**Programmable humanoid toy robot**

**Who and why**
- For children from three years, playing indoors on tables and hard floors.
- A child steers it with a handset, or stores a row of moves that it repeats. It should feel like a small companion.

**What it does**
- Travels forward and back at 0.15 m/s or more, turns on the spot, and takes small shuffling steps with visibly moving legs.
- Turns its head at least 25° each way, from side to side within a second.
- Swings its arms as it steps. A child can also set each arm at any angle.
- Speaks, plays music, shows lit eyes and follows a hand in daylight.
- Repeated moves need only look alike; exact positions do not matter.

**Limits**
- Standing, at most 290 mm high, 150 mm wide and 110 mm deep.
- At most 500 g.
- Stands on a 10° slope, facing any way.
- Survives a twisted head, a forced arm and a blocked foot.
- Supply 3.7 V, average draw 2.2 W, one hour of mixed play.

**Must work with**
- Our handset, which sends infrared at 38 kHz.
- Our USB charging lead for one lithium cell, which ends in a two-pin JST SM connector.

**Safety**
- EN 71-1 and EN IEC 62115. The cell is reached only with a tool.

**Making and cost**
- 100,000 a year. This is a low-priced toy, so cost matters in every piece.
- We are a plastics toy maker with our own toolroom. No tool may have more than two side movements.
- Assembly is by hand, with screwdrivers and small presses. We have no welding line.

## Design

**What the brief loads**

At 500 g the robot weighs 4.9 N, and in a step one foot may carry all of it. Children add the worst loads: a twisted head, a forced arm, a held foot. Each needs a place that gives way before a tooth breaks.

**Decisions**

1. **It rolls, and the legs only look as if they walk.** True walking means balancing on one foot. The feet are 63 mm apart and their wheels 10 mm wide, so the body would have to shift at least 26 mm sideways at each step. That costs more motors and sensors. Instead each boot hides two driven 20 mm wheels, 50 mm apart, which stand 3 mm below the sole. Both feet together make it glide, opposite ways make it turn, and pulses in turn make it shuffle. Skids near toe and heel hang 2 mm above the floor and catch a tipping robot.

2. **One motor per foot, lying fore and aft.** A size 130 motor measures about 37 mm from terminals to shaft end, but the shin is only 35 mm wide inside, so it cannot lie across. An 8-tooth pinion drives a crown gear that turns the motion through 90°. A worm would do this too, but a child who pushes the robot would then load its locked teeth.
   - Ratio: 28/8 × 32/10 × 36/10 × 20/12 = 67.2.
   - Speed: 13,000/67.2 = 193 rpm, or 0.20 m/s.
   - Torque: 0.7 mN m × 67.2 × 0.65 = 31 mN m a foot, or 3.1 N at the floor. One foot pushing alone against a drag of a third of the weight needs 1.6 N.

3. **The driver protects the teeth.** It limits each wheel motor to 1 A of its 1.9 A stall current. A blocked wheel then takes 3.7 × 1/1.9 × 67.2 × 0.65 = 85 mN m, which is 17 N on a tooth at 5 mm radius. The 3.5 mm wide idler sees about 30 MPa in its root. Without the limit it would see nearly twice that, too much for nylon. Acetal and nylon gears alternate through the train, so that no plastic runs on itself.

4. **The hips have no motors.** The wheels pull one foot ahead. A steel bar in a pivoting sleeve, 11 mm above the hip axis, sends the other leg back. Both thighs swing 12° each way, so both feet rise by the same 35 × (1 − cos 12°) = 0.8 mm and all wheels stay down. A 35 mm link inside each thigh makes a parallelogram that keeps the sole level.

5. **Each hip has two bearings.** In a single 1.5 mm wall, 0.2 mm of play would let the leg lean about 8°, or 15 mm at the floor. A second bearing 14 mm further in cuts this to under 2 mm. With 4.9 N on one foot, the outer wall carries about 10 N and the inner 5 N.

6. **The arms swing from the hips and click by hand.** A push rod joins a 15.5 mm crank at the hip to a 12.5 mm crank at the shoulder, which turns 12° of leg into about 15° of arm, the opposite way. Between hub and arm sit a 12-notch wheel and an acetal leaf. They hold an estimated 30 to 50 mN m, against about 4 from the arm's weight. A forced arm clicks round and puts about 50/12.5 = 4 N into the rod. A plain friction joint would depend on how tight its screw is.

7. **The neck drive stands behind the neck, with a slip clutch.** A motor on the neck's own axis would block the 14 × 6.4 mm way for the head's lead. An N20 gear motor drives through 12/36 teeth.
   - Torque at the head: 45 × 3 × 0.9 = 120 mN m.
   - Speed: 60/3 = 20 rpm, or 120°/s.
   - The clutch slips at about 75 mN m, a third of what strips the gear motor. A hand then turns the head at about 75 × 3 = 225 mN m, or 5 N at the ear.
   - A light barrier finds straight ahead. A servo with feedback would cost more than these moves need.

8. **Chest, back and head share out the electronics.** The chest carries button, sensors and main board, and the back carries the cell, so the 28 mm speaker goes into the head behind 17 holes. Two infrared emitters pulse at 38 kHz beside a filtered receiver, each in a black tube. Each eye has 27 dots lit through one diffuser, which saves a lamp per dot. The handset's receiver stands in a dark window on the crown.

9. **Cell and supply.** A 600 mAh pouch cell lies under a foam pad behind a door with one captive screw. The child's parent lifts it out and parts its SM connector to charge it. The robot draws 2.7 A at most, through 3 A plugs that fit no motor socket.

10. **Leads cross the joints near their axes.** Two wires run through each hip and knee, and seven cores through the neck. Each lead between two shells has a fold of slack, so that it is plugged in before the shells close.

**Making**

- Shells, caps, fists and gearboxes: injection moulded ABS, since 100,000 a year pays for steel moulds. Shell walls are 1.5 mm with 1° of draft. The torso's bearings for neck, shoulders, hips and rocker are half bores in the seam, which need no slides.
- Gears, levers, hubs and links: moulded acetal or PA6, which run on steel, on ABS or on each other without ball bearings.
- Eye diffuser and crown window: moulded PC. Tyres: moulded TPE, stretched over the rims.
- Axles and rocker bar: steel wire, cut, knurled and nickel plated. Clutch spring: coiled spring steel.
- Bought: motors, cell, speaker, connectors, pins and tapping screws. Boards are FR4.

**Assembly and service**

1. Press the pins into each gearbox case, load gears, axles and motor, and screw on the lid.
2. Close the boot round gearbox and link, then the thigh round the knee. Screw on the hip lever.
3. Close each arm round its fist, and add hub, leaf and notched wheel.
4. Lay the rear torso shell on its back as the fixture. Fit the neck drive, legs, arms, rods and rocker, then one keeper that holds rods and rocker.
5. Lay in the neck with the rear helmet shell, plug in the chest and close it with four screws.
6. Plug in the face, close it with four screws, and glue the ears to the rear shell. They lap over the sides of the face, which widen toward the seam, so the face no longer comes off.
7. Fit cell and door.

**Check against the brief**

- Size: met, 263 × 133 × 97 mm standing, where 290 × 150 × 110 mm is allowed.
- Mass: to be weighed. The estimate is 385 g, and it may reach about 440 g.
- Travel speed: met at 3.7 V with 0.20 m/s. Even if 13,000 rpm is the motor's free speed, 0.20 × (1 − 0.3/1.9) = 0.17 m/s is left at the 0.3 A of gliding, above the 0.15 m/s asked; to be tested on a nearly empty cell.
- Turning and shuffling: to be tested on real floors.
- Head: met, 30° each way, side to side in about 0.5 s, against 25° and one second.
- Arms: the swing follows the legs. Any angle: missed, since an arm turns all round but stays only at every 30°. The notched wheel must become a round one, which a leaf of spring steel holds by friction at any angle, since acetal that stays bent slackens; whether it carries the arm has to be tested. A raised fist passes the ear by less than 1 mm and may rub when the head is turned: to be tested. If it does, the fist must move outward, for which the width leaves room.
- Speech, music, eyes, handset and hand following in daylight: to be tested.
- Repeated moves: to be tested. They are timed without encoders, so they drift with cell voltage and floor.
- 10° slope: to be tested.
- Twisted head, forced arm, blocked foot: to be tested. The clutch torque depends on friction at dogs, teeth and bore. Past 30° a hand twists the head against the neck's stops, which the clutch does not protect. The strength of the stop ribs and of the gear's nose has to be worked out, and they must be thickened if it falls short.
- 3.7 V supply: met. 2.2 W: to be tested. One hour: missed. 0.6 Ah × 3.7 V / 2.2 W gives 1.0 h with no reserve, and gliding without pause with the eyes lit gives less. At this current a cell yields a little under its rating, and it fades with age, so a larger one is needed, sized from the measured draw.
- Charging lead: met in kind by the two-pin SM connector, but the cell must come out each time. Which half of the connector the lead carries, and its polarity, must be asked of the buyer. In the hand a bare pouch can be bent or pierced and catch fire, so the cell must be bought in a closed hard case, which needs a deeper bay.
- EN 71-1 and EN IEC 62115: to be tested, above all the pull on glued caps and discs. The cell behind a screw: met.
- Side movements: met, two at most, as in the rear torso shell for the holes of the link pins.
- Hand assembly: missed in part. It needs no welding, but some leads are soldered and some pieces glued, so it needs more than screwdrivers and presses. Motors, speaker and boards must be bought with their leads soldered on, and the eye board with the crown's receiver and touch foil already wired to it. A question to the buyer: may a gluing bench join the line?
- Cost: not costed. The many moulds and small pieces are the price of moving legs and arms without motors of their own. Tools, pieces and hand work at 100,000 a year have to be priced before release.

**Open points**

- Not yet in the model below: the larger, cased cell with its bay, the round arm wheels with their steel leaves and the ready-soldered leads.
- Release waits for the cell, the arm wheels, the costing, the sums and tests above and the buyer's answers on the charging lead and on gluing, since without glue the caps, discs and ears need other moulds. The leads can be settled before assembly starts.

design.py (build123d, millimetres) builds the pieces and their assembly, and ends with product, the parts list, where each made piece names the folder of its shop programs. Its other words: bodies: what moves as one, the first standing still; joins: how the copies of a body hold; joints: a tree, each at 0 in the pose drawn; stops: copies that meet at the end of a range; loops: pins that close a linkage; couples: gears, screws, belts and cables; rolls: how it runs on the floor; cables: drawn only; order: each copy with the way it comes from, and how far; show: about six seconds of the product at work; along: threaded on before the wire is fixed; bends: pressed aside as the other moves; yearly: how many are made in a year; spec: the ratings, loads, sizes and flows of such a product; turn: leaves its place by turning; drives: what moves each axis; tools: tool points with their payload. Part 1 of 4:

FILE: design.py
"""Programmable humanoid toy robot: moulded shells, a gearbox in each boot, a geared neck and a gait linkage."""
import math
from bisect import bisect
from functools import cache
from itertools import accumulate

from build123d import *


# ---------------------------------------------------------------- moulding rules
WALL = 1.5
RIB = 1
THIN = 1.2  # walls of small inner pieces
DRAFT = 1.0  # shells
CORE_DRAFT = 0.6  # ribs, bosses and bores
SHUT_DRAFT = 3  # edges of openings, where cavity and core shut on each other
COVE, ROOT = WALL / 2, 0.4  # inside corners between walls, and at the roots of ribs and bosses
OFF_SEAM = (0.1, 50)  # the depths of a half shell at which its corners are rounded
PLAY = 0.2  # running fit between mouldings

# ---------------------------------------------------------------- axes; all but the wheels' lie in the plane y = 0, and the robot's left is +x
LEG_X = 31.5
KNEE_Z, HIP_Z, SHOULDER_Z = 70, 105, 163
HIP_SWING, NECK_SWING = 12, 30  # degrees each way
WHEEL_R, WHEEL_Y, WHEEL_W = 10, 25, 10

# ---------------------------------------------------------------- skins
# Rows of a limb: z, front y, y of the crest, back y, x of the crest, fullness of the front and of the back quarter.
SOLE_Z, WELT_Z, SHIN_TOP = 3, 17.5, 65
SOLE_ROWS = [(SOLE_Z, -48.8, 2, 46.8, 26.4, 0.79, 0.8), (SOLE_Z + 1, -49.5, 2, 47.5, 27.1, 0.79, 0.8),
             (WELT_Z - 0.8, -49.5, 2, 47.5, 27.1, 0.79, 0.8), (WELT_Z, -48.8, 2, 46.8, 26.4, 0.79, 0.8)]
BOOT_ROWS = [(12, -47.3, 2, 45.3, 24.9, 0.79, 0.8), (18, -46.7, 2, 44.8, 24.7, 0.79, 0.8), (23, -44.9, 2, 43.8, 24.2, 0.79, 0.8),
             (28, -41.2, 2, 42, 23.4, 0.79, 0.82), (32, -36.5, 2, 39, 22.4, 0.81, 0.85), (35.5, -30, 2, 34, 20.5, 0.85, 0.9),
             (37.5, -24.5, 2, 29, 16, 0.9, 0.9), (38.5, -19, 2, 23, 9, 0.9, 0.9)]
WELT_STEP = 0.8
WELT_LINE = [(-55, 13), (55, 13), (55, 31.5), (35, 31.5, 3), (22, 21, 3), (-14, 21, 6), (-25, 24.5, 6), (-55, 25.5)]
SHIN_X, SHIN_LINE = 19, [(-23, 28), (27.5, 28), (21, 55, 20), (20, SHIN_TOP, 3), (-23, SHIN_TOP, 3)]
SHIN_PLATES = [(10, 33, -24.5), (13.3, 59.5, -24.2)]  # the raised T on the shin: half width, lower end, front
BULGE_X, BULGE_LINE = 9.5, [(12, 30), (35.2, 30), (30.5, 55, 4), (12, 58)]  # room for the motor's tail
ANKLE_Z, ANKLE_R, ANKLE_X = 38, 10.6, 24.4
TONGUE_R, TONGUE_X, TONGUE_TOP = 16.5, 10, 79  # it ends inside the thigh
SKID_X, SKID_H, SKIDS = 7.5, 1, [(-47.4, -42), (40.5, 45.4)]

THIGH_BOTTOM = 70.7
THIGH_ROWS = [(THIGH_BOTTOM, -22, 0, 20.6, 17), (80, -21.2, 0, 21, 16.5), (89, -19.6, 0, 20.2, 15), (97, -16.4, 0, 17.2, 12.6),
              (103, -12.2, 0, 12.8, 10.2), (107.5, -7.6, 0, 8, 8.3), (110.3, -2.6, 0, 2.6, 6.8)]
THIGH_EDGE = 2.2
THIGH_INNER_X, THIGH_HIP_X, THIGH_STEP_Z = 18.7, 13.5, 81
THIGH_PAD = (10, 80.6, -23)  # knee pad: half width, top, front
THIGH_PANEL = (10.5, 87.5, 0.7)  # raised panel: half width, lower end, height
BARREL_R, BARREL_X, KNEE_CAP_H = 12, 19.6, 3.2

# Rows of an arm: z, front y, back y, inner x, outer x, fullness inside and outside.
ARM_SEAM = (47, 177, -0.17)  # x, z and lean of the joint between the halves
UPPER_ARM_ROWS = [(136, -6, 11, 45.6, 64.6, 0.6, 0.6), (142, -6.2, 11.8, 44.6, 65, 0.62, 0.6), (147, -6.8, 12, 44, 65.2, 0.7, 0.6),
                  (151, -9.4, 12.6, 43.6, 65.8, 0.82, 0.62), (156, -12.8, 13.8, 43.2, 66.6, 0.92, 0.68), (162, -14.3, 14.6, 42.8, 66.3, 0.95, 0.72),
                  (168, -13.4, 13.8, 42.6, 64, 0.95, 0.72), (172.6, -10.3, 10.6, 42.6, 59.2, 0.92, 0.68), (175.4, -6, 6.2, 43, 53.8, 0.85, 0.6),
                  (176.6, -2.4, 2.4, 44, 50, 0.8, 0.6)]
FOREARM_ROWS = [(106, -29, -7, 48, 64, 0.56, 0.56), (115, -21.8, 0.2, 47.3, 64.2, 0.56, 0.56), (122, -15.8, 5.6, 46.7, 64.6, 0.56, 0.56),
                (128, -10.6, 9.2, 45.8, 65.3, 0.56, 0.56), (134.5, -7.2, 11.6, 44.7, 66, 0.58, 0.58), (141, -7.1, 12.7, 43.8, 66.3, 0.62, 0.6)]
WRIST, WRIST_BEND = (55.5, -8.5, 118), 42
CAP_SEAT, CAP_TILT, CAP_R = (61.2, 0, 162.6), 22, 10

# Rows of the torso and the helmet: z, half width, front y, back y, fullness of the front and of the back.
TORSO_TOP, TORSO_BOTTOM, WAIST_Z = 181.5, 84.8, 123
TORSO_ROWS = [(TORSO_BOTTOM, 9, -11, 7, 0.7, 0.7), (86.2, 23, -19.5, 14, 0.74, 0.72), (89.6, 32, -26.5, 20.5, 0.8, 0.76), (96, 36.3, -31.3, 26, 0.82, 0.8),
              (108, 39, -35, 33, 0.82, 0.86), (123, 40.7, -37, 36, 0.8, 0.92), (138, 41.8, -38.8, 36.5, 0.78, 0.95), (154, 41.8, -40, 36.5, 0.77, 0.96),
              (167, 41.1, -38.4, 36.5, 0.78, 0.97), (175, 40, -35.2, 36.3, 0.8, 0.98), (179.6, 38, -31.6, 35.4, 0.82, 0.98), (TORSO_TOP, 33.5, -27, 32.5, 0.82, 0.98)]
PACK_Y, PACK_BEVEL = 42, (174, 30)  # the raised battery box on the back; where its top slopes forward, and how steeply
PACK_LINE = [(9, 108.5, 2.5), (9.6, 113.5), (27, 113.5, 10), (35.4, 124, 14), (36.4, 180.7, 6)]  # left half
PACK_GRIP = (34.6, 33, 141.5, 161.5)  # finger recess in each side: x of its floor, y of its front end, lower and upper edge
CHEST_PANEL = [(-21.3, 185), (-17, 162, 60), (-11.5, 147, 5), (11.5, 147, 5), (17, 162, 60), (21.3, 185)]
ENGRAVING = 0.45
CROTCH_X, CROTCH_WALL, HIP_ROOF_Z = 17.5, WALL, 113
HIP_WINDOW = [(-27.5, 78), (28, 78), (25.5, 99, 8), (13, 116), (-9.5, 116), (-25, 100, 8)]
COLLAR_R, COLLAR_TOP = 14, 185.5

HEAD_SEAM = (-18, 183, 0.28)  # y, z and lean of the joint between the helmet's shells
HEAD_ROWS = [(183, 3, -21, -15, 0.58, 0.58), (184.5, 12, -27, -9, 0.58, 0.58), (188, 22.5, -33, -1, 0.6, 0.58), (194, 31.6, -36.3, 12, 0.63, 0.6),
             (202, 37, -37.8, 28, 0.64, 0.64), (211, 39.7, -38.6, 38.5, 0.63, 0.69), (222, 40.6, -39, 44.3, 0.65, 0.73), (234, 39.7, -39, 46, 0.69, 0.74),
             (244, 36.6, -38.8, 44, 0.7, 0.72), (251, 31.4, -38.6, 39, 0.65, 0.69), (256, 24.5, -38.2, 31, 0.64, 0.66), (258.7, 19, -36, 25, 0.66, 0.64),
             (261, 12, -22, 18, 0.62, 0.6), (262.8, 2.5, 0, 8.5, 0.58, 0.58)]
SPOILER_ROWS = [(2, 261.6, 36.6), (23, 261.2, 36.2), (46, 258.2, 34.5)]  # y, top z and half width of the cap that ends in the spoiler
SPOILER_AXIS_Z, SPOILER_TIP, SPOILER_R, SPOILER_LEAN = 234, (42, 259), 40, 28
FACE_FLOOR = -26
FACE_LINE = [(0, 189.3, 40), (21, 193, 22), (31.3, 205, 22), (31.3, 243, 14), (20.5, 249.8, 3), (12.6, 256.8, 6)]  # left half of the opening
VISOR_LINE = [*FACE_LINE[:4], (18, 251, 14), (0, 238, 4)]
FOREHEAD_LINE = [(0, 238, 4), (15.8, 249.4), (20.4, 249.9), FACE_LINE[5]]
LENS_Z, LENS_R = 246.8, 6
EAR_LINE = [(-24.5, 197, 8), (3, 199.8, 40), (30, 219, 20), (26.5, 245, 17), (2, 249, 40), (-24.5, 242, 11)]
EAR_CENTRE, EAR_R, EAR_WALL = (-10.8, 1.2, 221), 56, 1.9  # this wall under the disc
EAR_DISC_R, EAR_DISC_TURN, EAR_DISC_RISE = 14.5, 9.6, 7.4
EAR_DISC_RING = (12.8, 36, 1.5)  # radius, number and length of its notches
EAR_WINDOW = 21  # the disc is cemented on a ledge round this opening

# ---------------------------------------------------------------- screws: diameter, pilot, clearance hole, recess, tube, boss
BIG = (2.6, 2.05, 2.9, 5.2, 7.5, 5.2)
SMALL = (2, 1.6, 2.3, 4.1, 6.5, 4.2)
SPIGOT = 0.8  # a boss enters its tube so far, and locates the shells
FLOOR = 1.6  # under a screw's head
BOOT_SCREWS = [((-43.6, 9.5), 11.5), ((41, 9.5), 12.5), ((-18.6, 58.4), 15.5)]  # toe, heel, shin: place and depth of the pilot
TORSO_SCREWS = [((30, 175.6), SPIGOT, -20), ((20.4, 119.3), -10.8, -30.5)]  # left side: place, y of the joint, y of the pilot's end
HEAD_SCREWS = [((19.5, 253), 3.8, -17.5), ((23.5, 203), -14, -24.6)]
TROUGH_Y, TROUGH_ANGLE = 13, 60  # the upper recesses open through the crown from here back
WRIST_SCREW, SHOULDER_SCREW = 9.5, (0, 152.4)  # distance behind the cuff; place

# ---------------------------------------------------------------- boot gearbox, module 0.5: 8/28 x 10/32 x 10/36 x 12/20 = 1/67.2
MODULE, SHIFT, BACKLASH = 0.5, 0.3, 0.06
MOTOR_TEETH, CROWN_TEETH, CROWN_PINION = 8, 28, 10
SECOND_TEETH, SECOND_PINION, THIRD_TEETH, THIRD_PINION = 32, 10, 36, 12
IDLER_TEETH, AXLE_TEETH = 42, 20
CROWN_AT, IDLER_Z = (-11, 42), 17.5
PIN_D, PIN_L, PIN_POINT, HUB_D = 2, 26, 0.2, 3.8
GEAR_PIN_L, PIN_END = 18, 16  # pins and axles all end at this x, in a seat 3 deep in the case
RUNNING_BORE, PRESS_BORE, PIN_SEAT = PIN_D + 0.12, PIN_D - 0.04, PIN_D - 0.02  # ABS bears half the press of acetal or nylon
LID_BORE = PIN_D + 0.15  # the case sets the gears' centres; the lid only steadies the pins' far ends
RING_GATE, FUNNEL = 2.8, 0.7  # each gear is gated round its bore, at the end where a funnel in the lid or the wheel takes the vestige
CROWN_X = (1.65, 2.8, 3.9, 6.6, 12.8)  # tooth tips, roots, back, end of the pinion, end of the hub
SECOND_X = (3, 4.3, 6.3, 9, 9.6)  # hub, wheel, pinion, hub, end
THIRD_X = (5.5, 6.7, 8.7, 12.6, 12.8)
IDLER_X, IDLER_WEB = (6, 9, 12.5, 12.8), (3.2, 8.4, 1.3)  # the web lies between these radii and is so thick
AXLE_GEAR_X = (5.05, 8.8, 12.6, 12.8)
CROWN_FACE = [(6.6, 0.21, 0.53), (8, 0.14, 0.82)]  # each end of a tooth: radius, half width at tip and root
CROWN_FLOAT, GEAR_FLOAT = 0.1, 0.15  # end play to each side
GEARBOX_X, GEARBOX_WALL = 14.2, 1
GEARBOX_LINE = [(-37, SOLE_Z, 2), (37, SOLE_Z, 2), (37, 18, 5), (24.5, 30.6, 3), (17.5, 30.6, 0.5), (17.5, 53.8, 2),
                (-15, 53.8, 5), (-20.9, 47.5, 5), (-20.9, 29.3, 1), (-27, 27.5, 3), (-37, 18, 5)]
GEARBOX_SCREWS = [(-4, 50.4), (21, 27.2), (-24, 24.8)]
GEARBOX_VENTS = [(7.5, 15.5, 32, 42.5), (-20, -4.5, 6, 13.5), (4.5, 20, 6, 13.5), (-31, -16, 15, 20), (16, 31, 15, 20.5),
                 (4.5, 16, 22, 29.5), (-18.5, -4.5, 22, 27.5), (-4.5, 5, 29, 34.5), (-18.5, -13.5, 30, 38)]  # in both halves: y from, to, z from, to
LID_GAPS = [(-40, -28.5, 12, 27), (-24, -14, 31, 57), (28.5, 40, 12, 27)]  # in the lid's rim, where no gear runs
GEARBOX_PEGS, PEG_D, PEG_L = [(0, 9.5), (12, 47)], 3.6, 2.6
MOTOR_D, MOTOR_FLATS, MOTOR_L, MOTOR_CAP, MOTOR_BOSS, MOTOR_TAB = 20.1, 15.1, 25, 5, 6.1, 6.6  # size 130
MOTOR_Y, MOTOR_PINION = 0.5, (2.2, 6.4, 9)  # the can's front; the ends of the pinion's teeth, and of the shaft
STALL_AMPS, LIMIT_AMPS = 1.9, 1  # of a wheel motor, and what its driver lets through
RIM_D, TREAD_RIBS, WHEEL_WEB = 15.6, 24, 1.6

# ---------------------------------------------------------------- gait linkage
LINK_AT, LINK_X, LINK_EYE = (12, 4), (-6.2, -2.4), 3.4  # its pivots lie so far behind and above hip and knee
LINK_BORE, LINK_DOWEL = PIN_D + 0.1, (-8.9, 10)  # both eyes run on smooth steel; the lower pin: x of its inner end, length
LINK_PIN = (2.15, 1.4, 8, 3.5, 1.2)  # the upper pin: diameter and length of its knurl, length, diameter and height of its head
LINK_SLOT = (4.5, 97.5)  # front and lower edge of the slot in the thigh
KNEE_PIN_D, CAP_PEG_D = 6.8, 4.4
# Each hip runs in two bearings, 14 apart: the thigh's stub in the crotch wall, and the lever's journal in an inner wall.
HIP_STUB_D, HIP_KEY, HIP_LUG = 9.6, (9.2, 7.6, 6.2), (15, 3.6)  # key: diameter, flats, x of its end; lug: radius, diameter
HIP_WALL_X, HIP_WALL_LOW, HIP_JOURNAL_D = 2.1, 97, 9
LEVER_X, LEVER_HUB_D = (2.2, 3.8, 13, 15.4, 15.8), 12  # end of the journal, shoulder, back and face of the plate, end of the hub
ROCKER_Z, ROCKER_BAR = 116, (3, 31)
ROCKER_FORK = (3.35, 1.4, 1.6)  # width of the slot, thickness of the prongs, their length past the bar's middle
ROCKER_PIVOTS, ROCKER_PIN_D, ROCKER_SLEEVE, ROCKER_GRIP_X = (112.6, 122.7), 3.2, (7, 3), 3.5  # top of the lower shelf, underside of the upper; sleeve: half length, radius
CRANK_ANGLE, HIP_CRANK, ARM_CRANK = 22.5, 15.5, 12.5
ROD_X, ROD_PIN_D, ROD_EYE = (10.3, 12.8), 4, 3.6
KEEPER, KEEPER_SCREW_Z = (-7, 9.2, 124.35, 146), 129.5  # front and back y, lower and upper edge
PARTITION, PARTITION_T = (18.3, 137), 1.4  # x and top of the rib between the linkage and the slack of the leads; a thinner one freezes before it is full
ARM_STUB = [(42, 16), (27.4, 12), (23.1, 9)]  # each step ends at x and has this diameter
ARM_KEY = (7, 5.4, 19.3)
ARM_RIB_X = 27.6
HUB_X = (19.5, 23.2, 25.6, 27.2)  # posts, plate, collar, end
HUB_BOSS_R, HUB_COLLAR_D = 2.8, 16
DETENT_TEETH, DETENT_R, DETENT_DEPTH, DETENT_X, DETENT_LEAD = 12, 7, 0.5, (17.7, 19.2, 23), 1.1
STRIP_AT, STRIP_SPAN, STRIP_T, STRIP_PRELOAD = 7.3, 20, 0.9, 0.35
STRIP_LEAF, STRIP_BEAD = (1.5, 0.6), (0.3, 0.6)  # thickness behind the nose and at the hub's slots; land and ramp of the bead at each end

# ---------------------------------------------------------------- neck and its drive, module 0.8: 12/36
NECK_STEPS = [(179.5, 20), (185.6, 23), (190, 28)]  # each step begins at z and has this diameter
NECK_PLATE = (17.5, 14.5, 200.5, 202.5)  # half width, half depth, underside, top
NECK_PEG_X, NECK_WAY = 6.6, (14, 6.4)  # the slot passes the harness with its 12 x 3.4 plug
NECK_PEG_SEAT = (4.3, 4.7)  # in the gear: one round hole, and one slot of this length that takes up the pegs' distance
NECK_MODULE, NECK_TEETH, NECK_PINION = 0.8, 36, 12
NECK_GEAR_Z, NECK_NOSE = (175.6, 177.9, 179.1), (15.5, 2.5)  # rim, web and top of the nose; radius and size of the stop nose
NECK_TEETH_Z = (168.6, 173.4)
NECK_MOTOR_Z = 160.3
# Slip clutch: the pinion turns on a spindle, and a spring holds it down on the spindle's dogs.
SPINDLE_Z, SPINDLE_D, SPINDLE_BORE = (161.3, 162.1, 163.5, 177.6), 5.4, 3.04  # lower end, underside and face of the flange, top
SPINDLE_GRIP = (2.98, 1.5, 0.5)  # bore and length of the land that grips the tip of the N20's 3 mm D shaft, and its lead-in
DOGS, DOG, DOG_R = 6, (2, 0.6, 0.7), (3.9, 6.5)  # width at root and crest, height; inner and outer radius
PINION_Z = (165.3, 172.6)  # ends of the teeth
CLUTCH_SPRING, CLUTCH_WASHER = (0.6, 7.4, 3, 8.3), 8  # wire, outside, active coils, free length: 4.6 N fitted, 5.6 N on the dogs' crests
CLUTCH_SLIP = 0.075  # N m, greased; the gear motor is rated 0.045, and strips at three times this
N20_W = 12  # width
N20_H = 10  # thickness over the flats
N20_GEARS = 9  # gearbox length
N20_CAN = 15  # motor length behind the gearbox
N20_SHAFT = 3  # shaft diameter
N20_FLAT = 2.5  # shaft over its flat
N20_SHAFT_L = 10  # shaft length from the front
N20_BOSS = 4  # boss round the shaft, diameter
N20_BOSS_H = 0.8  # boss height
N20_APART = 9  # the two M1.6 threads, centre to centre
N20_LONG = N20_GEARS + N20_CAN

# ---------------------------------------------------------------- chest and back
BUTTON_Z, BUTTON_D, BUTTON_Y, BUTTON_SEAT = 159, 13, -40.1, -36.5
BUTTON_FLANGE = BUTTON_SEAT + 0.4  # the button floats so far between seat and plunger, so that the switch always springs back
BUTTON_FLAT_Z = BUTTON_Z + 6.8  # a flat on its flange keeps it upright
SENSOR_Z, SENSOR_PITCH, SENSOR_D, SENSOR_SCREW_X = 138.5, 10.5, 8, 19
SENSOR_FACES, SENSOR_BEVEL = (-39, -39.2, -39), 1  # the windows' bevels begin so far behind the tubes' faces
BOARD_T = 1
SENSOR_BOARD = (22.5, 6, -28.5)  # half width, half height, y of its front
MAIN_BOARD = (24, 126, 170, -21.4)  # half width, lower and upper edge, y of its front
MAIN_BOARD_SCREWS = [(20.5, 129.5), (17, 166.5)]
MAIN_SOCKETS = {"right motor": (-18.5, 137.5, 2), "neck motor": (6.3, 166.8, 2), "cell": (18, 145, "cell"), "left motor": (18.5, 137.5, 2),
                "sensor board": (-16, 145, 5), "head": (-4.6, 166.8, 7)}  # x, z, kind of plug
PLUGS = {2: (2, 2, 5.9, 4.5, 6, 8), 5: (5, 2, 11.9, 4.5, 6, 8), 7: (7, 1.5, 12, 3.5, 4.5, 5.6), "cell": (2, 2.5, 7.4, 5.75, 7, 9.8)}  # pins, pitch, length, width, height, height with plug
CENTRE_TONGUE = (4.5, 179.2, 176.6)  # half width and top of a tongue, and z of its light barrier, which sees the neck gear's nose
SWITCH_H, SWITCH_TRAVEL, PLUNGER_D = 13, 0.25, 3.5
DOOR = (29, 125.5, 172.5)  # half width, lower and upper edge
DOOR_TAB, DOOR_SCREW_Z, DOOR_HOOKS = (5.8, 111.3, 123.5, 2), 116, (15, 4)  # tab: half width, lower end, its step, and how far it is sunk
DOOR_SCREW, INSERT = (2, 8, 3, 1.4), (3, 4)  # thread, length, length of the thread, waist; outside and length
KEYHOLE_Z = 157
BAY, BAY_FLOOR = (26, 128.5, 169.5), 32
CELL, CELL_AT, CELL_TAPE = (42, 30, 6), (-1.5, 153.8), (24, 12, 3)  # the foam on the door is drawn 0.5 into the cell
CELL_PLUG, CELL_PLUG_AT = (24, 7.3, 7.6), (-2, 132.9)  # the mated pair lies loose under the cell
LEAD_HOLE, BAY_WALL = (20.2, 25, 130.6, 138.4), 1.4  # passes the lead with its plug
CLAMP_AT = (12.3, NECK_MOTOR_Z - 13.8)

# ---------------------------------------------------------------- face and head
VISOR_DROP = 0.6  # below the helmet's rim
EYE_DOT, EYE_PITCH, EYE_CORNER = 2.2, 2.75, (8.2, 232.2)
EYE_PATTERN = [".#####.", "#######", "####..#", "####..#", ".#####."]  # from the nose outward
EYE_WINDOW = (6.3, 26.6, 219.3, 234.1)
FACE_GAPS = [[(11, 195, 2), (18.5, 197.5, 2), (18.5, 205.5, 2), (11, 205.5, 2)], [(5, 208, 2), (27, 208, 2), (27, 215.5, 2), (5, 215.5, 2)],
             [(5, 237.3, 0.5), (27, 237.3, 2), (26, 243, 2), (18, 246.5, 2)]]  # they save resin behind the visor
VISOR_SCREWS = [(0, 229.5), (0, 212.5)]
EYE_BOARD = (27, 208.5, 237, -18)  # half width, lower and upper edge, y of its front
CROWN_WINDOW, RECEIVER = (-20.3, 5.6, 258.3), (3, 5.4)  # y, diameter, z of its flange; diameter and length of the remote's receiver in it
EAR_PEGS, EAR_PEG_D, EAR_PEG_X = (206, 240), 4.6, 35.5
EAR_GAP = [(-20, 212, 2), (-10, 210.5), (9, 211.6, 6), (21, 220, 6), (20, 231, 5), (-4, 232.5), (-20, 231.5, 2)]  # the helmet is open under each ear
SPEAKER_Z, SPEAKER_Y, SPEAKER_D, SPEAKER_SCREW_X = 219, 29.5, 28, 19
GRILLE = [(0, 1, 0), (6.5, 8, 22.5), (11.3, 8, 22.5)]  # radius, holes, first angle
VENT_Z = 246.5


def meeting(a, ra, b, rb):
    """The forward one of the two points that lie ra from a and rb from b."""
    d = math.dist(a, b)
    along = (ra ** 2 - rb ** 2 + d ** 2) / (2 * d)
    across, u, v = math.sqrt(ra ** 2 - along ** 2), (b[0] - a[0]) / d, (b[1] - a[1]) / d
    return min((a[0] + along * u + s * across * v, a[1] + along * v - s * across * u) for s in (1, -1))


def polar(r, degrees, about=(0, 0)):
    return about[0] + r * math.cos(math.radians(degrees)), about[1] + r * math.sin(math.radians(degrees))


def centres(*teeth):
    return MODULE * sum(teeth) / 2


IDLER_Y = WHEEL_Y - math.sqrt(centres(IDLER_TEETH, AXLE_TEETH) ** 2 - (IDLER_Z - WHEEL_R) ** 2)
THIRD_AT = (0, IDLER_Z + math.sqrt(centres(IDLER_TEETH, THIRD_PINION) ** 2 - IDLER_Y ** 2))
SECOND_AT = meeting(CROWN_AT, centres(CROWN_PINION, SECOND_TEETH), THIRD_AT, centres(SECOND_PINION, THIRD_TEETH))
IDLERS, AXLES = [(-IDLER_Y, IDLER_Z), (IDLER_Y, IDLER_Z)], [(-WHEEL_Y, WHEEL_R), (WHEEL_Y, WHEEL_R)]
GEAR_PINS = [CROWN_AT, SECOND_AT, THIRD_AT, *IDLERS]
LINK_LOW, LINK_HIGH = (LINK_AT[0], KNEE_Z + LINK_AT[1]), (LINK_AT[0], HIP_Z + LINK_AT[1])
ROD_LOW, ROD_HIGH = polar(HIP_CRANK, CRANK_ANGLE, (0, HIP_Z)), polar(-ARM_CRANK, CRANK_ANGLE, (0, SHOULDER_Z))
ARM_SWING = [outward(10 * (math.degrees(math.atan2(SHOULDER_Z - z, -y)) - CRANK_ANGLE)) / 10 for outward, hip in ((math.floor, HIP_SWING), (math.ceil, -HIP_SWING))
             for y, z in [meeting((0, SHOULDER_Z), ARM_CRANK, polar(HIP_CRANK, CRANK_ANGLE + hip, (0, HIP_Z)), math.dist(ROD_LOW, ROD_HIGH))]]
NECK_MOTOR_Y = NECK_MODULE * (NECK_TEETH + NECK_PINION) / 2
TANG_SCREW = polar(WRIST_SCREW, 90 - WRIST_BEND, WRIST[1:])
EYE_DOTS = [(side * (EYE_CORNER[0] + i * EYE_PITCH), EYE_CORNER[1] - j * EYE_PITCH) for side in (1, -1)
            for j, row in enumerate(EYE_PATTERN) for i, dot in enumerate(row) if dot == "#"]


# ================================================================ shaping helpers
# A half shell is drawn along x (limbs) or y (torso, helmet); outlines are given across that way and upward.
def tan(degrees):
    return math.tan(math.radians(degrees))


def spot(pull, across, along, z):
    return Vector(along, across, z) if pull == "x" else Vector(across, along, z)


def both_sides(half):
    """A symmetric outline from its left half."""
    return [*half, *((-p[0], *p[1:]) for p in half[::-1] if p[0])]


def rectangle(u0, u1, v0, v1, r=0):
    return [(u0, v0, r), (u1, v0, r), (u1, v1, r), (u0, v1, r)]


def outline(corners, grow, place):
    """A wire through corners (u, v, radius), moved outward by grow; place turns (u, v) into a point. Arcs shrink until they fit."""
    points, n = [Vector(*c[:2]) for c in corners], len(corners)
    sides = [points[k] - points[k - 1] for k in range(n)]
    hand = math.copysign(1, sum(points[k - 1].cross(points[k]).Z for k in range(n)))
    turns = [math.atan2(sides[k].cross(sides[(k + 1) % n]).Z, sides[k].dot(sides[(k + 1) % n])) for k in range(n)]
    radii = [c[2] if c[2:] else 0 for c in corners]
    room = [0.97 * sides[k].length / (1e-9 + sum(radii[i] * math.tan(abs(turns[i]) / 2) for i in (k - 1, k))) for k in range(n)]
    trios = []
    for k, turn in enumerate(turns):
        a, b = sides[k].normalized(), sides[(k + 1) % n].normalized()
        tip = points[k] + Vector(a.Y + b.Y, -a.X - b.X) * (hand * grow / (1 + a.dot(b)))
        r = radii[k] and max(radii[k] * min(1, room[k], room[(k + 1) % n]) + grow * math.copysign(1, turn * hand), 0.2)
        back = r * math.tan(abs(turn) / 2)
        trios.append([place(p.X, p.Y) for p in (tip - a * back, tip + (b - a).normalized() * r * (1 / math.cos(turn / 2) - 1), tip + b * back)])
    return Wire([e for k in range(n) for e in (Edge.make_line(trios[k - 1][2], trios[k][0]), *([Edge.make_three_point_arc(*trios[k])] if radii[k] else []))])


def prism(corners, pull, start, end, grow=0, draft=CORE_DRAFT, edge=0):
    """An outline drawn from start to end, narrowing by its draft (widening, if that is negative); edge rounds the far face."""
    place = lambda w: (lambda u, v: Vector(u, v, w)) if pull == "z" else (lambda u, v: spot(pull, u, w, v))
    solid = Solid.make_loft([outline(corners, grow, place(start)), outline(corners, grow - abs(end - start) * tan(draft), place(end))], ruled=True)
    far = solid.faces().sort_by({"x": Axis.X, "y": Axis.Y, "z": Axis.Z}[pull])[-1 if end > start else 0]
    return solid.fillet(edge, far.edges()) if edge > 0.3 else solid


def turned(pull, at, steps):
    """A round body on the axis through at, from steps (place on the axis, radius)."""
    point = lambda w, r: Vector(at[0] + r * 0.6, at[1] + r * 0.8, w) if pull == "z" else spot(pull, at[0] + r * 0.6, w, at[1] + r * 0.8)
    rim = [point(steps[0][0], 0), *(point(*s) for s in steps), point(steps[-1][0], 0)]
    return Solid.revolve(Face(Wire.make_polygon(rim)), 360, Axis(point(0, 0), point(1, 0) - point(0, 0)))


def post(pull, at, start, end, d, draft=CORE_DRAFT):
    """A boss or a core pin, d across at start and growing by its draft toward end."""
    return turned(pull, at, [(start, d / 2), (end, d / 2 + abs(end - start) * tan(draft))])


def block(x, y, z):
    return Solid.make_box(abs(x[1] - x[0]), abs(y[1] - y[0]), abs(z[1] - z[0]), Plane((min(x), min(y), min(z))))


def opening(corners, pull, seam, far):
    """A notch that begins at the seam. Its outline holds at the far end, and it widens toward the seam, so that the mould's halves wedge shut in it."""
    return prism(corners, pull, far, seam, draft=-SHUT_DRAFT)


def creases(shape, way, x=(0, 300), y=(-300, 300), z=(0, 300)):
    """The sharp outside (way 1) or inside (way -1) edges whose middles lie within these bounds; x counts to both sides."""
    sides = {}
    for face in shape.faces():
        for edge in face.edges():
            middle = edge @ 0.5
            if all(low <= v <= high for v, (low, high) in zip((abs(middle.X), middle.Y, middle.Z), (x, y, z))):
                sides.setdefault(edge, []).append(face.normal_at(middle))
    return [edge for edge, normals in sides.items() if way * normals[0].cross(normals[-1]).dot(edge % 0.5) > math.sin(math.radians(25))]


def ridges(room, **bounds):
    """The sharp edges of a room, which are the inside corners of the piece round it."""
    return creases(room.part, 1, **bounds)


def grooves(piece, **bounds):
    return creases(piece.part, -1, **bounds)


def level(at):
    return at - 0.05, at + 0.05


def seam_at(seam, z):
    return seam[0] + (z - seam[1]) * seam[2]


def beside(pull, side, seam=(0, 0, 0)):
    """All that lies on one side of a seam."""
    wire = Wire.make_polygon([spot(pull, u, seam_at(seam, z), z) for u, z in ((-150, -50), (150, -50), (150, 320), (-150, 320))])
    return Solid.extrude(Face(wire), spot(pull, 0, 200 * side, 0))


def eased(rows, count):
    """Rows at even steps along curves that pass through the given ones and never overshoot them."""
    steps = [math.hypot(b[0] - a[0], max(abs(v - u) for u, v in zip(a[1:5], b[1:5]))) for a, b in zip(rows, rows[1:])]
    rates = [[(v - u) / h for u, v in zip(a, b)] for a, b, h in zip(rows, rows[1:], steps)]
    slopes = [rates[0], *([2 * p * q / (p + q) if p * q > 0 else 0 for p, q in zip(a, b)] for a, b in zip(rates, rates[1:])), rates[-1]]
    run, out = [0, *accumulate(steps)], []
    for i in range(count):
        k = min(bisect(run, s := run[-1] * i / (count - 1)), len(steps)) - 1
        t, h = (s - run[k]) / steps[k], steps[k]
        out.append([(1 + 2 * t) * (1 - t) ** 2 * a + t * (1 - t) ** 2 * h * p + t * t * (3 - 2 * t) * b + t * t * (t - 1) * h * q
                    for a, b, p, q in zip(rows[k], rows[k + 1], slopes[k], slopes[k + 1])])
    return out


def inset(rows, wall, side, count):
    """The rows of the face that lies one wall inside (outside, if wall is negative)."""
    fine, even, way = eased(rows, 600) + eased(rows, count), eased(rows, count), math.copysign(1, wall)
    low, high = rows[0][0], rows[-1][0]
    for row in even if wall else ():
        row[0] += wall * (low + high - 2 * row[0]) / (high - low)
        near = [(f, math.sqrt(max(wall ** 2 - (f[0] - row[0]) ** 2, 0))) for f in fine if abs(f[0] - row[0]) <= abs(wall) + 1e-6]
        for i, out in ((1, -way), (3, way), (4, side * way)):
            row[i] = out * min(out * f[i] - reach for f, reach in near)
    return even


def hull(rows, wall=0, pull="x", side=1, seam=(0, 0, 0), edge=0, count=20):
    """One half of a sculpted body, standing on its seam with draft all round; with wall, the room inside it.
    Its sections are two flowing quarters (fullness 0.55 is an ellipse, 1 nearly square), or a crowned box with that edge radius.
    With count 0 the rows are joined by straight lines."""
    if count:
        rows = inset(rows, wall, side, count)
    else:
        rows = [(r[0] + way * wall, r[1] + wall, r[2], r[3] - wall, r[4] - side * wall, *r[5:]) for r, way in zip(rows, (1, 1, -1, -1))]
    wires, low, high = [], rows[0][0], rows[-1][0]
    for z, u0, crest, u1, top, *full in rows:
        base, tilt = seam_at(seam, z), tan(DRAFT) * (low + high - 2 * z) / (high - low)
        h, lean = abs(top - base), tan(DRAFT * 1.3)
        curve = lambda *poles: Edge.make_bezier(*(spot(pull, u, base + side * w, z + tilt * w) for u, w in poles))
        if edge:
            r = min(max(edge - wall, 0.6), (u1 - u0) / 4)
            drop = (u1 - u0 - 2 * r) * 0.03
            a, b, c = u0 + lean * (h - drop), u1 - lean * (h - drop), h - drop
            edges = [curve((u0, 0), (a - lean * r, c - r)), curve((a - lean * r, c - r), (a, c - 0.12 * r), (a + r, c)),
                     curve((a + r, c), ((a + b) / 2, h + drop), (b - r, c)),
                     curve((b - r, c), (b, c - 0.12 * r), (b + lean * r, c - r)), curve((b + lean * r, c - r), (u1, 0))]
        else:
            edges = [curve((u0, 0), (u0 + lean * h * full[0], h * full[0]), (crest + (u0 - crest) * full[0] * 0.98, h), (crest, h)),
                     curve((crest, h), (crest + (u1 - crest) * full[1] * 0.98, h), (u1 - lean * h * full[1], h * full[1]), (u1, 0))]
        wires.append(Wire([*edges, Edge.make_line(spot(pull, u1, base, z), spot(pull, u0, base, z))]))
    on_seam = lambda f: abs(f.center().dot(spot(pull, 0, 1, 0)) - seam_at(seam, f.center().Z)) < 1e-3
    faces = Solid.make_loft(wires, ruled=not count).faces()
    return Solid(Shell([Face(f.outer_wire()) if on_seam(f) else f for f in faces]))


def flipped(shape):
    return shape.mirror(Plane.YZ)


def paired(shapes):
    return [copy for shape in shapes for copy in (shape, flipped(shape))]


def mirrored(points):
    return [(side * p[0], *p[1:]) for p in points for side in (1, -1)]


def screw_tube(pull, at, joint, far, size):
    """The hollow pillar that a screw's head sinks into; its end takes the boss at joint."""
    return post(pull, at, joint - math.copysign(SPIGOT, far - joint), far, size[4])


def screw_recess(pull, at, joint, far, size):
    way, hole, recess, seat = math.copysign(1, far - joint), size[2] / 2, size[3] / 2, size[5] / 2 + 0.08
    return turned(pull, at, [(joint - way * (SPIGOT + 0.1), seat + 0.08), (joint, seat), (joint, hole), (joint + way * FLOOR, hole),
                             (joint + way * FLOOR, recess), (far, recess + abs(far - joint) * tan(CORE_DRAFT))])


def pilot(pull, at, start, end, size):
    """The hole that a tapping screw cuts its thread in, with a lead-in."""
    way = math.copysign(1, end - start)
    return turned(pull, at, [(start - way * 0.1, size[0] / 2 + 0.1), (start + way * 0.4, size[1] / 2 + 0.04), (end, size[1] / 2 + 0.04 - abs(end - start) * tan(CORE_DRAFT))])


def rib(pull, a, b, start, end, thick=RIB):
    """A rib between two points, thinnest at start."""
    side = Vector(b[1] - a[1], a[0] - b[0]).normalized() * thick / 2
    return prism([(p[0] + s * side.X, p[1] + s * side.Y) for p, s in ((a, 1), (b, 1), (b, -1), (a, -1))], pull, start, end, draft=-CORE_DRAFT)


def flatted(at, start, end, d, flats, turn=90, lead=0):
    """A round key along x with two flats; turn is the way that they run, lead a chamfer at its start."""
    corners = [polar(flats / 2, turn + s * 90, polar(d * e, turn, at)) for s, e in ((1, 1), (1, -1), (-1, -1), (-1, 1))]
    key = post("x", at, start, end, d) & prism(corners, "x", start, end, draft=-CORE_DRAFT)
    return key.chamfer(lead, None, key.faces().sort_by(Axis.X)[0].edges()) if lead else key


def gear_teeth(teeth, shift, start, end, module=MODULE, addendum=0.9, pull="x"):
    """An involute spur gear of 20 degrees, with a tooth on its first cross axis."""
    r, angle = module * teeth / 2, math.radians(20)
    base, tip, root = r * math.cos(angle), r + module * (addendum + shift), r - module * (1.25 - shift)
    involute = lambda a: math.tan(a) - a
    half = lambda q: math.degrees((module * (math.pi / 2 + 2 * shift * math.tan(angle)) - BACKLASH) / (2 * r) + involute(angle) - involute(math.acos(min(base / q, 1))))
    point = lambda q, a: Vector(*polar(q, a), start) if pull == "z" else Vector(start, *polar(q, a))
    foot, edges = max(base, root), []
    for a in (k * 360 / teeth for k in range(teeth)):
        for s in (1, -1):
            edges.append(Edge.make_three_point_arc(*(point(q, a + s * half(q)) for q in (foot if foot > root + 0.1 else root, (foot + tip) / 2, tip))))
            edges += [Edge.make_line(point(root, a + s * half(root)), point(foot, a + s * half(root)))] * (foot > root + 0.1)
        edges += [Edge.make_line(point(tip, a - half(tip)), point(tip, a + half(tip))),
                  Edge.make_line(point(root, a + half(root)), point(root, a + 360 / teeth - half(root)))]
    return Solid.extrude(Face(Wire.combine(edges)[0]), (0, 0, end - start) if pull == "z" else (end - start, 0, 0))


# ================================================================ skins; with a wall, each gives the room inside it
@cache
def boot_skin(wall=0):
    """The +x half of shin and boot, about the leg's middle plane."""
    knee, ankle = (0, KNEE_Z), (0, ANKLE_Z)
    with BuildPart() as skin:
        add(prism(SHIN_LINE, "x", 0, SHIN_X - wall, -wall, DRAFT, edge=2.2 - wall))
        add(post("x", knee, TONGUE_X - wall - 0.3, 30, 2 * (BARREL_R + 0.6 + wall), DRAFT), mode=Mode.SUBTRACT)  # hollow for the thigh's barrel
        add(turned("x", knee, [(0, TONGUE_R - wall), (TONGUE_X - 1 - wall * 0.6, TONGUE_R - wall - 0.2), (TONGUE_X - wall, TONGUE_R - 1.2 - wall * 0.6)]))
        add(hull(BOOT_ROWS, wall, count=14))
        add(hull(SOLE_ROWS, wall, count=0))
        add(prism(BULGE_LINE, "x", 0, BULGE_X - wall, -wall, DRAFT, edge=1.8 - wall))
        add(turned("x", ankle, [(10, ANKLE_R + 0.3 - wall), (ANKLE_X - 2.6 - wall * 0.6, ANKLE_R - wall), (ANKLE_X - wall, ANKLE_R - 3.2 - wall * 0.4)]))
        add(hull(BOOT_ROWS, wall - WELT_STEP, count=14) & prism(WELT_LINE, "x", -1, 30, -wall, DRAFT))
        for k, (half, low, front) in enumerate(SHIN_PLATES[:1] if wall else SHIN_PLATES):
            add(prism(rectangle(front, -21 + 2 * wall, low, SHIN_TOP - 0.9 + 0.5 * k, 0.6), "x", 0, half - wall, -wall, DRAFT))
        if not wall:
            for ends in SKIDS:
                add(prism(rectangle(*ends, SOLE_Z - SKID_H, SOLE_Z + 1, 0.6), "x", 0, SKID_X, draft=DRAFT))
            add(post("x", ankle, ANKLE_X - 0.4, ANKLE_X + 1, 12.4, 20), mode=Mode.SUBTRACT)
            fillet(grooves(skin, x=OFF_SEAM, y=(-TONGUE_R, TONGUE_R), z=(KNEE_Z - TONGUE_R, KNEE_Z)), ROOT)  # the tongue's root
    return skin.part


@cache
def thigh_skin(side, wall=0):
    """The outer (side 1) or inner (side -1) half of the left thigh, about the leg's middle plane."""
    rows = THIGH_ROWS if side > 0 else [(*r[:4], -THIGH_INNER_X) for r in THIGH_ROWS]
    barrel = [(side * 5, BARREL_R + 0.25 - wall), (side * (BARREL_X - wall), BARREL_R - wall)]
    if side < 0:
        barrel = [barrel[0], (wall * 0.6 + 0.8 - BARREL_X, BARREL_R - wall), (wall - BARREL_X - 2.4, BARREL_R - 3.6 - wall * 0.4)]
    with BuildPart() as skin:
        add(hull(rows, wall, side=side, edge=THIGH_EDGE, count=14))
        if not wall:
            half, low, proud = THIGH_PANEL
            add(hull(rows, -proud, side=side, edge=THIGH_EDGE, count=14) & prism(rectangle(-30, -12, low, 115), "x", -side, side * (half if side < 0 else half - 2), draft=DRAFT))
            half, top, front = THIGH_PAD
            add(prism(rectangle(front, -20, THIGH_BOTTOM + 0.3, top, 0.6), "x", 0, side * half, draft=DRAFT))
        if side < 0:
            add(prism(rectangle(-40, 40, THIGH_STEP_Z - wall, 130), "x", wall - THIGH_HIP_X, -30, draft=-DRAFT), mode=Mode.SUBTRACT)
        add(turned("x", (0, KNEE_Z), barrel))
    return skin.part


def wrist_plane():
    """Origin in the middle of the left cuff's face, z toward the knuckles, x outward."""
    return Plane(WRIST, (1, 0, 0), (0, -math.sin(math.radians(WRIST_BEND)), -math.cos(math.radians(WRIST_BEND))))


def cap_plane():
    """The facet of the left shoulder that carries its cap."""
    return Plane(CAP_SEAT, (0, 1, 0), (1, 0, tan(CAP_TILT)))


@cache
def arm_skin(side, wall=0):
    """The outer (side 1) or inner (side -1) half of the left arm."""
    rows = lambda table: [(z, y0, (y0 + y1) / 2, y1, outer if side > 0 else inner, *[full[side > 0]] * 2) for z, y0, y1, inner, outer, *full in table]
    with BuildPart() as skin:
        add(hull(rows(UPPER_ARM_ROWS), wall, side=side, seam=ARM_SEAM, count=18))
        add(hull(rows(FOREARM_ROWS), wall, side=side, seam=ARM_SEAM, count=10))
        if side > 0:
            add(cap_plane() * block((-20, 20), (-16, 20), (-wall, 12)), mode=Mode.SUBTRACT)
    return skin.part


def trunk(table, side, wall, seam=(0, 0, 0), count=26):
    """The front (side -1) or rear (side 1) half of the torso or the helmet."""
    return hull([(z, -half, 0, half, back if side > 0 else front, *[full[side > 0]] * 2) for z, half, front, back, *full in table], wall, "y", side, seam, count=count)


@cache
def torso_hull(side, wall=0):
    return trunk(TORSO_ROWS, side, wall, count=34)

@cache
def torso_skin(side, wall=0):
    with BuildPart() as skin:
        add(torso_hull(side, wall))
        if not wall:
            waist = prism(rectangle(-50, 50, WAIST_Z - 0.4, WAIST_Z + 0.4), "y", -side, side * 45, draft=-CORE_DRAFT)
            marks = [waist, prism(CHEST_PANEL, "y", -29.5, -45, draft=-DRAFT)] if side < 0 else [waist]
            add([m - torso_hull(side, ENGRAVING).moved(Pos(0, -side * 0.01, 0)) for m in marks], mode=Mode.SUBTRACT)
        if side > 0:
            bevel = Pos(0, PACK_Y, PACK_BEVEL[0]) * Rot(PACK_BEVEL[1], 0, 0) * block((-50, 50), (-wall, 10), (-5, 15))
            add(prism(both_sides(PACK_LINE), "y", 20, PACK_Y - wall, -wall, DRAFT, edge=2 - wall) - bevel)
            x, y, low, high = PACK_GRIP
            add(paired([prism(rectangle(x, 50, low, high), "y", y - wall, 50, wall, -DRAFT)]), mode=Mode.SUBTRACT)
    return skin.part


@cache
def head_hull(side, wall=0):
    return trunk(HEAD_ROWS, side, wall, HEAD_SEAM)


@cache
def head_skin(side, wall=0):
    with BuildPart() as skin:
        add(head_hull(side, wall))
        if side > 0:
            arches = [Wire([Edge.make_ellipse(half - wall, top - SPOILER_AXIS_Z - wall, Plane((0, y, SPOILER_AXIS_Z), (1, 0, 0), (0, -1, 0)))]) for y, top, half in SPOILER_ROWS]
            tail = Pos(0, *SPOILER_TIP) * Rot(-SPOILER_LEAN, 0, 0) * post("z", (0, -SPOILER_R), -30, 20, 2 * (SPOILER_R - wall), 0)
            add(Solid.make_loft(arches) & tail & block((-45, 45), (7, 50), (240, 270)))
    return skin.part


def ear_ball(inset=0):
    return Plane(EAR_CENTRE, (-1, 0, 0), (0, 0, 1)) * Solid.make_sphere(EAR_R - inset)


# ================================================================ shin and boot
def boot_notches(side):
    """Openings that begin at the seam: the gearbox's window in the sole, the top of the tongue and, in the inner half, the slot for link and wires."""
    notches = [opening(rectangle(-37.05, 37.05, -2, SOLE_Z + 2.4), "x", -side, side * (GEARBOX_X + PLAY)),
               opening(rectangle(-20, 20, TONGUE_TOP, 95), "x", -side, side * (TONGUE_X + 1))]
    return notches + [opening(rectangle(LINK_SLOT[0] - 0.4, 25, KNEE_Z - 0.9, 95), "x", 1, LINK_X[0] - 0.4)] * (side < 0)


def boot_room(side):
    with BuildPart() as room:
        add(boot_skin(WALL) if side > 0 else flipped(boot_skin(WALL)))
        fillet(ridges(room, x=OFF_SEAM, z=(0, WELT_Z)), COVE)  # round the sole
        fillet(ridges(room, x=(TONGUE_X, 30), z=(KNEE_Z - TONGUE_R, SHIN_TOP)), ROOT)  # under the knee
        for at, _ in BOOT_SCREWS:
            add(post("x", at, 0, 30, BIG[5]) if side > 0 else post("x", at, 0, -30, BIG[4]), mode=Mode.SUBTRACT)
            add(rib("x", at, (at[0], 0 if at[1] < 20 else SHIN_TOP + 2), side * 0.6, side * 30), mode=Mode.SUBTRACT)
            if at[1] < 20:
                add(rib("x", at, (at[0] * 1.3, at[1]), side * 0.6, side * 30), mode=Mode.SUBTRACT)
            else:
                add(rib("x", at, (at[0] * 1.3, at[1]), side * 0.6, side * 30, BIG[5] - 0.6), mode=Mode.SUBTRACT)
        for y, z in GEARBOX_PEGS:  # sockets that nest the gearbox
            add(post("x", (y, z), side * (GEARBOX_X + 0.1), side * 30, PEG_D + 2 * THIN), mode=Mode.SUBTRACT)
            fillet(ridges(room, x=OFF_SEAM, y=(y - PEG_D, y + PEG_D), z=(z - PEG_D, z + PEG_D)), ROOT)
        tail = MOTOR_Y + MOTOR_L + 0.2  # backs up the motor
        add(prism(rectangle(tail, tail + RIB, CROWN_AT[1] - 4, CROWN_AT[1] + 4), "x", side * 3.6, side * 12, draft=-CORE_DRAFT), mode=Mode.SUBTRACT)
        fillet(ridges(room, x=level(BULGE_X - WALL), z=(CROWN_AT[1] - 5, CROWN_AT[1] + 5)), ROOT)
    return room.part


def boot_bores(side):
    return [post("x", (0, KNEE_Z), side * 7, side * 11, KNEE_PIN_D + 0.41 + 0.18 * side, 0),
            *(post("x", at, side * (GEARBOX_X - 1), side * deep, PEG_D + 0.2, -CORE_DRAFT) for at, deep in zip(GEARBOX_PEGS, (24.5, 17.2)))]


def dowel_seat(mouth, end, d):
    return turned("x", LINK_LOW, [(mouth, d / 2 + 0.3), (mouth + math.copysign(0.3, end - mouth), d / 2), (end, d / 2)])


@cache
def make_left_boot_outer():
    with BuildPart() as shell:
        add(boot_skin())
        add(boot_room(1), mode=Mode.SUBTRACT)
        add([post("x", at, -SPIGOT, 1, BIG[5] - 0.05, 0) for at, _ in BOOT_SCREWS])
        add(post("x", LINK_LOW, LINK_X[1] + PLAY, TONGUE_X - 1.4, PIN_D + 2.6))  # takes the link's dowel
        end = sum(LINK_DOWEL) + PLAY  # a shoulder here shuts the dowel in
        add([dowel_seat(LINK_X[1] + PLAY, end, PIN_D + 0.04), post("x", LINK_LOW, end + 3, end - 0.1, 1.2)], mode=Mode.SUBTRACT)
        add([pilot("x", at, -SPIGOT, deep, BIG) for at, deep in BOOT_SCREWS], mode=Mode.SUBTRACT)
        add(boot_notches(1) + boot_bores(1), mode=Mode.SUBTRACT)
    return shell.part


@cache
def make_left_boot_inner():
    with BuildPart() as shell:
        add(flipped(boot_skin()))
        add(boot_room(-1), mode=Mode.SUBTRACT)
        add([screw_recess("x", at, -SPIGOT, -30, BIG) for at, _ in BOOT_SCREWS], mode=Mode.SUBTRACT)
        add(boot_notches(-1) + boot_bores(-1), mode=Mode.SUBTRACT)
        add(post("x", LINK_LOW, LINK_X[0] - PLAY, 1.4 - TONGUE_X, PIN_D + 3.4))  # holds the link's dowel upright
        add(dowel_seat(LINK_X[0] - PLAY, LINK_DOWEL[0], PIN_SEAT), mode=Mode.SUBTRACT)
    return shell.part


# ================================================================ boot gearbox, the same in both legs
def motor_section(grow=0):
    with BuildSketch() as section:
        Circle(MOTOR_D / 2 + grow)
        Rectangle(MOTOR_D + 2, MOTOR_FLATS + 2 * grow, mode=Mode.INTERSECT)
    return section.sketch


MOTOR_PLACE = Plane((0, MOTOR_Y, CROWN_AT[1]), (0, 0, 1), (0, -1, 0)).location


def gearbox_notches(side):
    wheels = [opening(rectangle(y - 9, y + 9, 0, SOLE_Z + 2), "x", -side, side * (WHEEL_W / 2 + 0.6)) for y, _ in AXLES]
    gaps = [opening(rectangle(*gap), "x", 1, 2.6 - GEARBOX_X) for gap in LID_GAPS] * (side < 0)
    return [*wheels, *gaps, MOTOR_PLACE * Solid.extrude(motor_section().face().moved(Pos(0, 0, -0.01)), (0, 0, -2 * MOTOR_L)),
            post("y", (0, CROWN_AT[1]), MOTOR_Y - 2, MOTOR_Y + 1, MOTOR_BOSS + 0.1, 0)]


def gearbox_half(side):
    """The case (side 1) holds the pins upright; the lid finds them with its funnels, and the case by the three screw bosses."""
    inner, far, z = side * (GEARBOX_X - GEARBOX_WALL), side * (GEARBOX_X + 1), CROWN_AT[1]
    hubs = [(1, CROWN_X[-1]), SECOND_X, THIRD_X, IDLER_X, IDLER_X, *[(-WHEEL_W / 2 - 0.1, AXLE_GEAR_X[-1])] * 2]
    with BuildPart() as room:
        add(prism(GEARBOX_LINE, "x", 0, inner, -GEARBOX_WALL, edge=GEARBOX_WALL / 2))
        for low, start in ((MOTOR_Y - RIB - 0.2, 0), (MOTOR_Y + 4, 5)):  # the motor's front wall and its cradle
            add(prism(rectangle(low, low + RIB, z - 5.5, 55), "x", side * start, far, draft=-CORE_DRAFT), mode=Mode.SUBTRACT)
        fillet(ridges(room, x=OFF_SEAM), ROOT)
        add([post("x", at, 0, far, SMALL[5 if side > 0 else 4]) for at in GEARBOX_SCREWS], mode=Mode.SUBTRACT)
        if side > 0:
            add([rib("x", at, (at[0], at[1] + 6), 0, far, SMALL[5] - 0.4) for at in GEARBOX_SCREWS], mode=Mode.SUBTRACT)
    with BuildPart() as half:
        add(prism(GEARBOX_LINE, "x", 0, side * GEARBOX_X, edge=1.5 * GEARBOX_WALL))
        add(room.part, mode=Mode.SUBTRACT)
        for at, hub in zip(GEAR_PINS + AXLES, hubs):  # bosses that keep each gear in its plane
            face = hub[-1 if side > 0 else 0] + side * (CROWN_FLOAT if at == CROWN_AT else GEAR_FLOAT)
            end = PIN_END - (side < 0) * (PIN_L if at in AXLES else GEAR_PIN_L) + side * GEAR_FLOAT
            r, funnel = (RUNNING_BORE if at in AXLES else PIN_SEAT if side > 0 else LID_BORE) / 2, 0.3 if side > 0 else FUNNEL
            add(post("x", at, face, inner + side * 0.5, HUB_D + 0.5))
            if side > 0:
                add(post("x", at, end + 1.1, GEARBOX_X - 0.5, HUB_D + 0.6, 3))
            elif at in GEAR_PINS:
                add(post("x", at, end - 1.4, far, PIN_D + 0.3), mode=Mode.SUBTRACT)
            add(turned("x", at, [(end, r), (face + side * funnel, r + (side < 0) * abs(face - end) * tan(0.5)), (face, r + funnel)]), mode=Mode.SUBTRACT)
        add([post("x", at, side * (GEARBOX_X + PEG_L), side * (GEARBOX_X - 0.5), PEG_D - 0.1, DRAFT) for at in GEARBOX_PEGS])
        add(gearbox_notches(side), mode=Mode.SUBTRACT)
        add([prism(rectangle(*vent, 1.5), "x", inner - side * 0.5, far) for vent in GEARBOX_VENTS], mode=Mode.SUBTRACT)  # air for the motor, and less resin
        if side > 0:
            add(post("x", (CROWN_AT[0] + 6, z), CROWN_X[2] + CROWN_FLOAT, inner + 0.5, 2.8))  # backs the crown gear behind its mesh
            add([turned("x", at, [(-SPIGOT, SMALL[5] / 2 - 0.3), (0.3 - SPIGOT, SMALL[5] / 2 - 0.02), (1, SMALL[5] / 2 - 0.02)]) for at in GEARBOX_SCREWS])
        for at in GEARBOX_SCREWS:
            add(pilot("x", at, -SPIGOT, 7.5, SMALL) if side > 0 else screw_recess("x", at, -SPIGOT, far, SMALL), mode=Mode.SUBTRACT)
    return half.part


def make_gearbox_case():
    return gearbox_half(1)


def make_gearbox_lid():
    return gearbox_half(-1)


def make_motor_pinion():
    """Pressed on until its nose is flush with the end of the motor's shaft."""
    start, teeth, end = MOTOR_PINION
    r = PRESS_BORE / 2
    with BuildPart() as pinion:
        add(gear_teeth(MOTOR_TEETH, SHIFT, start, teeth, pull="z"))
        add(post("z", (0, 0), end, teeth, 3.4))
        add(turned("z", (0, 0), [(start, r + 0.25), (start + 0.3, r), (end, r)]), mode=Mode.SUBTRACT)
    return pinion.part


def gear_bore(d=RUNNING_BORE):
    return post("x", (0, 0), -15, 15, d, 0)


def make_crown_gear():
    tip, root, back, pinion, end = CROWN_X
    ends = [Wire.make_polygon([(tip, r, -land), (tip, r, land), (root + 0.05, r, foot), (root + 0.05, r, -foot)]) for r, land, foot in CROWN_FACE]
    with BuildPart() as gear:
        add(post("x", (0, 0), root, back, 2 * CROWN_FACE[1][0] + 0.2, 0))
        add([Solid.make_loft(ends, ruled=True).rotate(Axis.X, k * 360 / CROWN_TEETH) for k in range(CROWN_TEETH)])
        add(gear_teeth(CROWN_PINION, SHIFT, back, pinion))
        add(turned("x", (0, 0), [(1, HUB_D / 2), (pinion, HUB_D / 2 + 0.11), (end, HUB_D / 2 + 0.05)]))
        add([gear_bore(), post("x", (0, 0), pinion + 2, end, RUNNING_BORE + 0.04)], mode=Mode.SUBTRACT)
    return gear.part


def compound_gear(teeth, pinion, x):
    with BuildPart() as gear:
        add(gear_teeth(teeth, -SHIFT, x[1], x[2]))
        add(gear_teeth(pinion, SHIFT, x[2], x[3]))
        add(post("x", (0, 0), x[0], x[4], HUB_D, 0))
        add(gear_bore(), mode=Mode.SUBTRACT)
    return gear.part


def make_second_gear():
    return compound_gear(SECOND_TEETH, SECOND_PINION, SECOND_X)


def make_third_gear():
    return compound_gear(THIRD_TEETH, THIRD_PINION, THIRD_X)


def make_idler_gear():
    """At the driver's limit a blocked wheel puts 17 N on one tooth, 30 MPa in its root."""
    start, back, face, end = IDLER_X
    hub, rim, web = IDLER_WEB
    with BuildPart() as gear:
        add(gear_teeth(IDLER_TEETH, -SHIFT, back, face))
        for side, way in ((back, 1), (face, -1)):
            floor = (back + face - way * web) / 2
            add(post("x", (0, 0), floor, side, 2 * rim, 10) - post("x", (0, 0), side, floor, 2 * hub - 0.4, 10), mode=Mode.SUBTRACT)
        add(post("x", (0, 0), start, end, HUB_D + 0.2))
        add(gear_bore(), mode=Mode.SUBTRACT)
    return gear.part


def make_axle_gear():
    with BuildPart() as gear:
        add(gear_teeth(AXLE_TEETH, SHIFT, *AXLE_GEAR_X[1:3], addendum=0.8))
        add(post("x", (0, 0), AXLE_GEAR_X[0], AXLE_GEAR_X[3], 5))
        add(gear_bore(PRESS_BORE), mode=Mode.SUBTRACT)  # pressed on the axle
    return gear.part


def make_wheel():
    w, r, web = WHEEL_W / 2, RIM_D / 2, WHEEL_WEB / 2
    with BuildPart() as wheel:
        with BuildSketch(Plane.XY) as section:
            Polygon((-w, 0), (w, 0), (w, 2.3), (web, 2.5), (web, r - 1.4), (w, r - 1.2), (w, r - 0.4), (w - 0.6, r - 0.05), (1 - w, r + 0.05),
                    (1 - w, r + 0.85), (-w, r + 0.9), (-w, r - 1.2), (-web, r - 1.4), (-web, 2.5), (-w, 2.3), align=None)
            fillet(section.vertices().filter_by_position(Axis.X, -WHEEL_WEB, WHEEL_WEB), COVE)
        revolve(axis=Axis.X)
        add(gear_bore(PRESS_BORE), mode=Mode.SUBTRACT)  # pressed on the axle
        add(turned("x", (0, 0), [(web, PIN_D / 2 + 0.15), (w - FUNNEL, PIN_D / 2 + 0.21), (w, PIN_D / 2 + 0.15 + FUNNEL)]), mode=Mode.SUBTRACT)
    return wheel.part


def make_tyre():
    w, r = WHEEL_W / 2, RIM_D / 2
    with BuildPart() as tyre:
        with BuildSketch(Plane.YZ.offset(1 - w)):
            Circle(WHEEL_R)
            with PolarLocations(WHEEL_R, TREAD_RIBS, start_angle=180 / TREAD_RIBS):
                Circle(0.5, mode=Mode.SUBTRACT)
        extrude(amount=WHEEL_W - 1)
        add(turned("x", (0, 0), [(1 - w, r - 0.15), (w, r - 0.26)]), mode=Mode.SUBTRACT)  # stretched over the rim by 2.6 %
    return tyre.part


# ================================================================ thigh
def thigh_notches(side):
    """The opening for the shin's tongue and, in the inner half, the slot for link and wires."""
    notches = [opening(rectangle(-19.2, 17.9, 50, THIGH_BOTTOM + 2.6), "x", -side, side * (TONGUE_X + 0.4))]
    return notches + [opening(rectangle(LINK_SLOT[0], 30, LINK_SLOT[1], 120), "x", 1, WALL + COVE + 0.2 - THIGH_HIP_X)] * (side < 0)
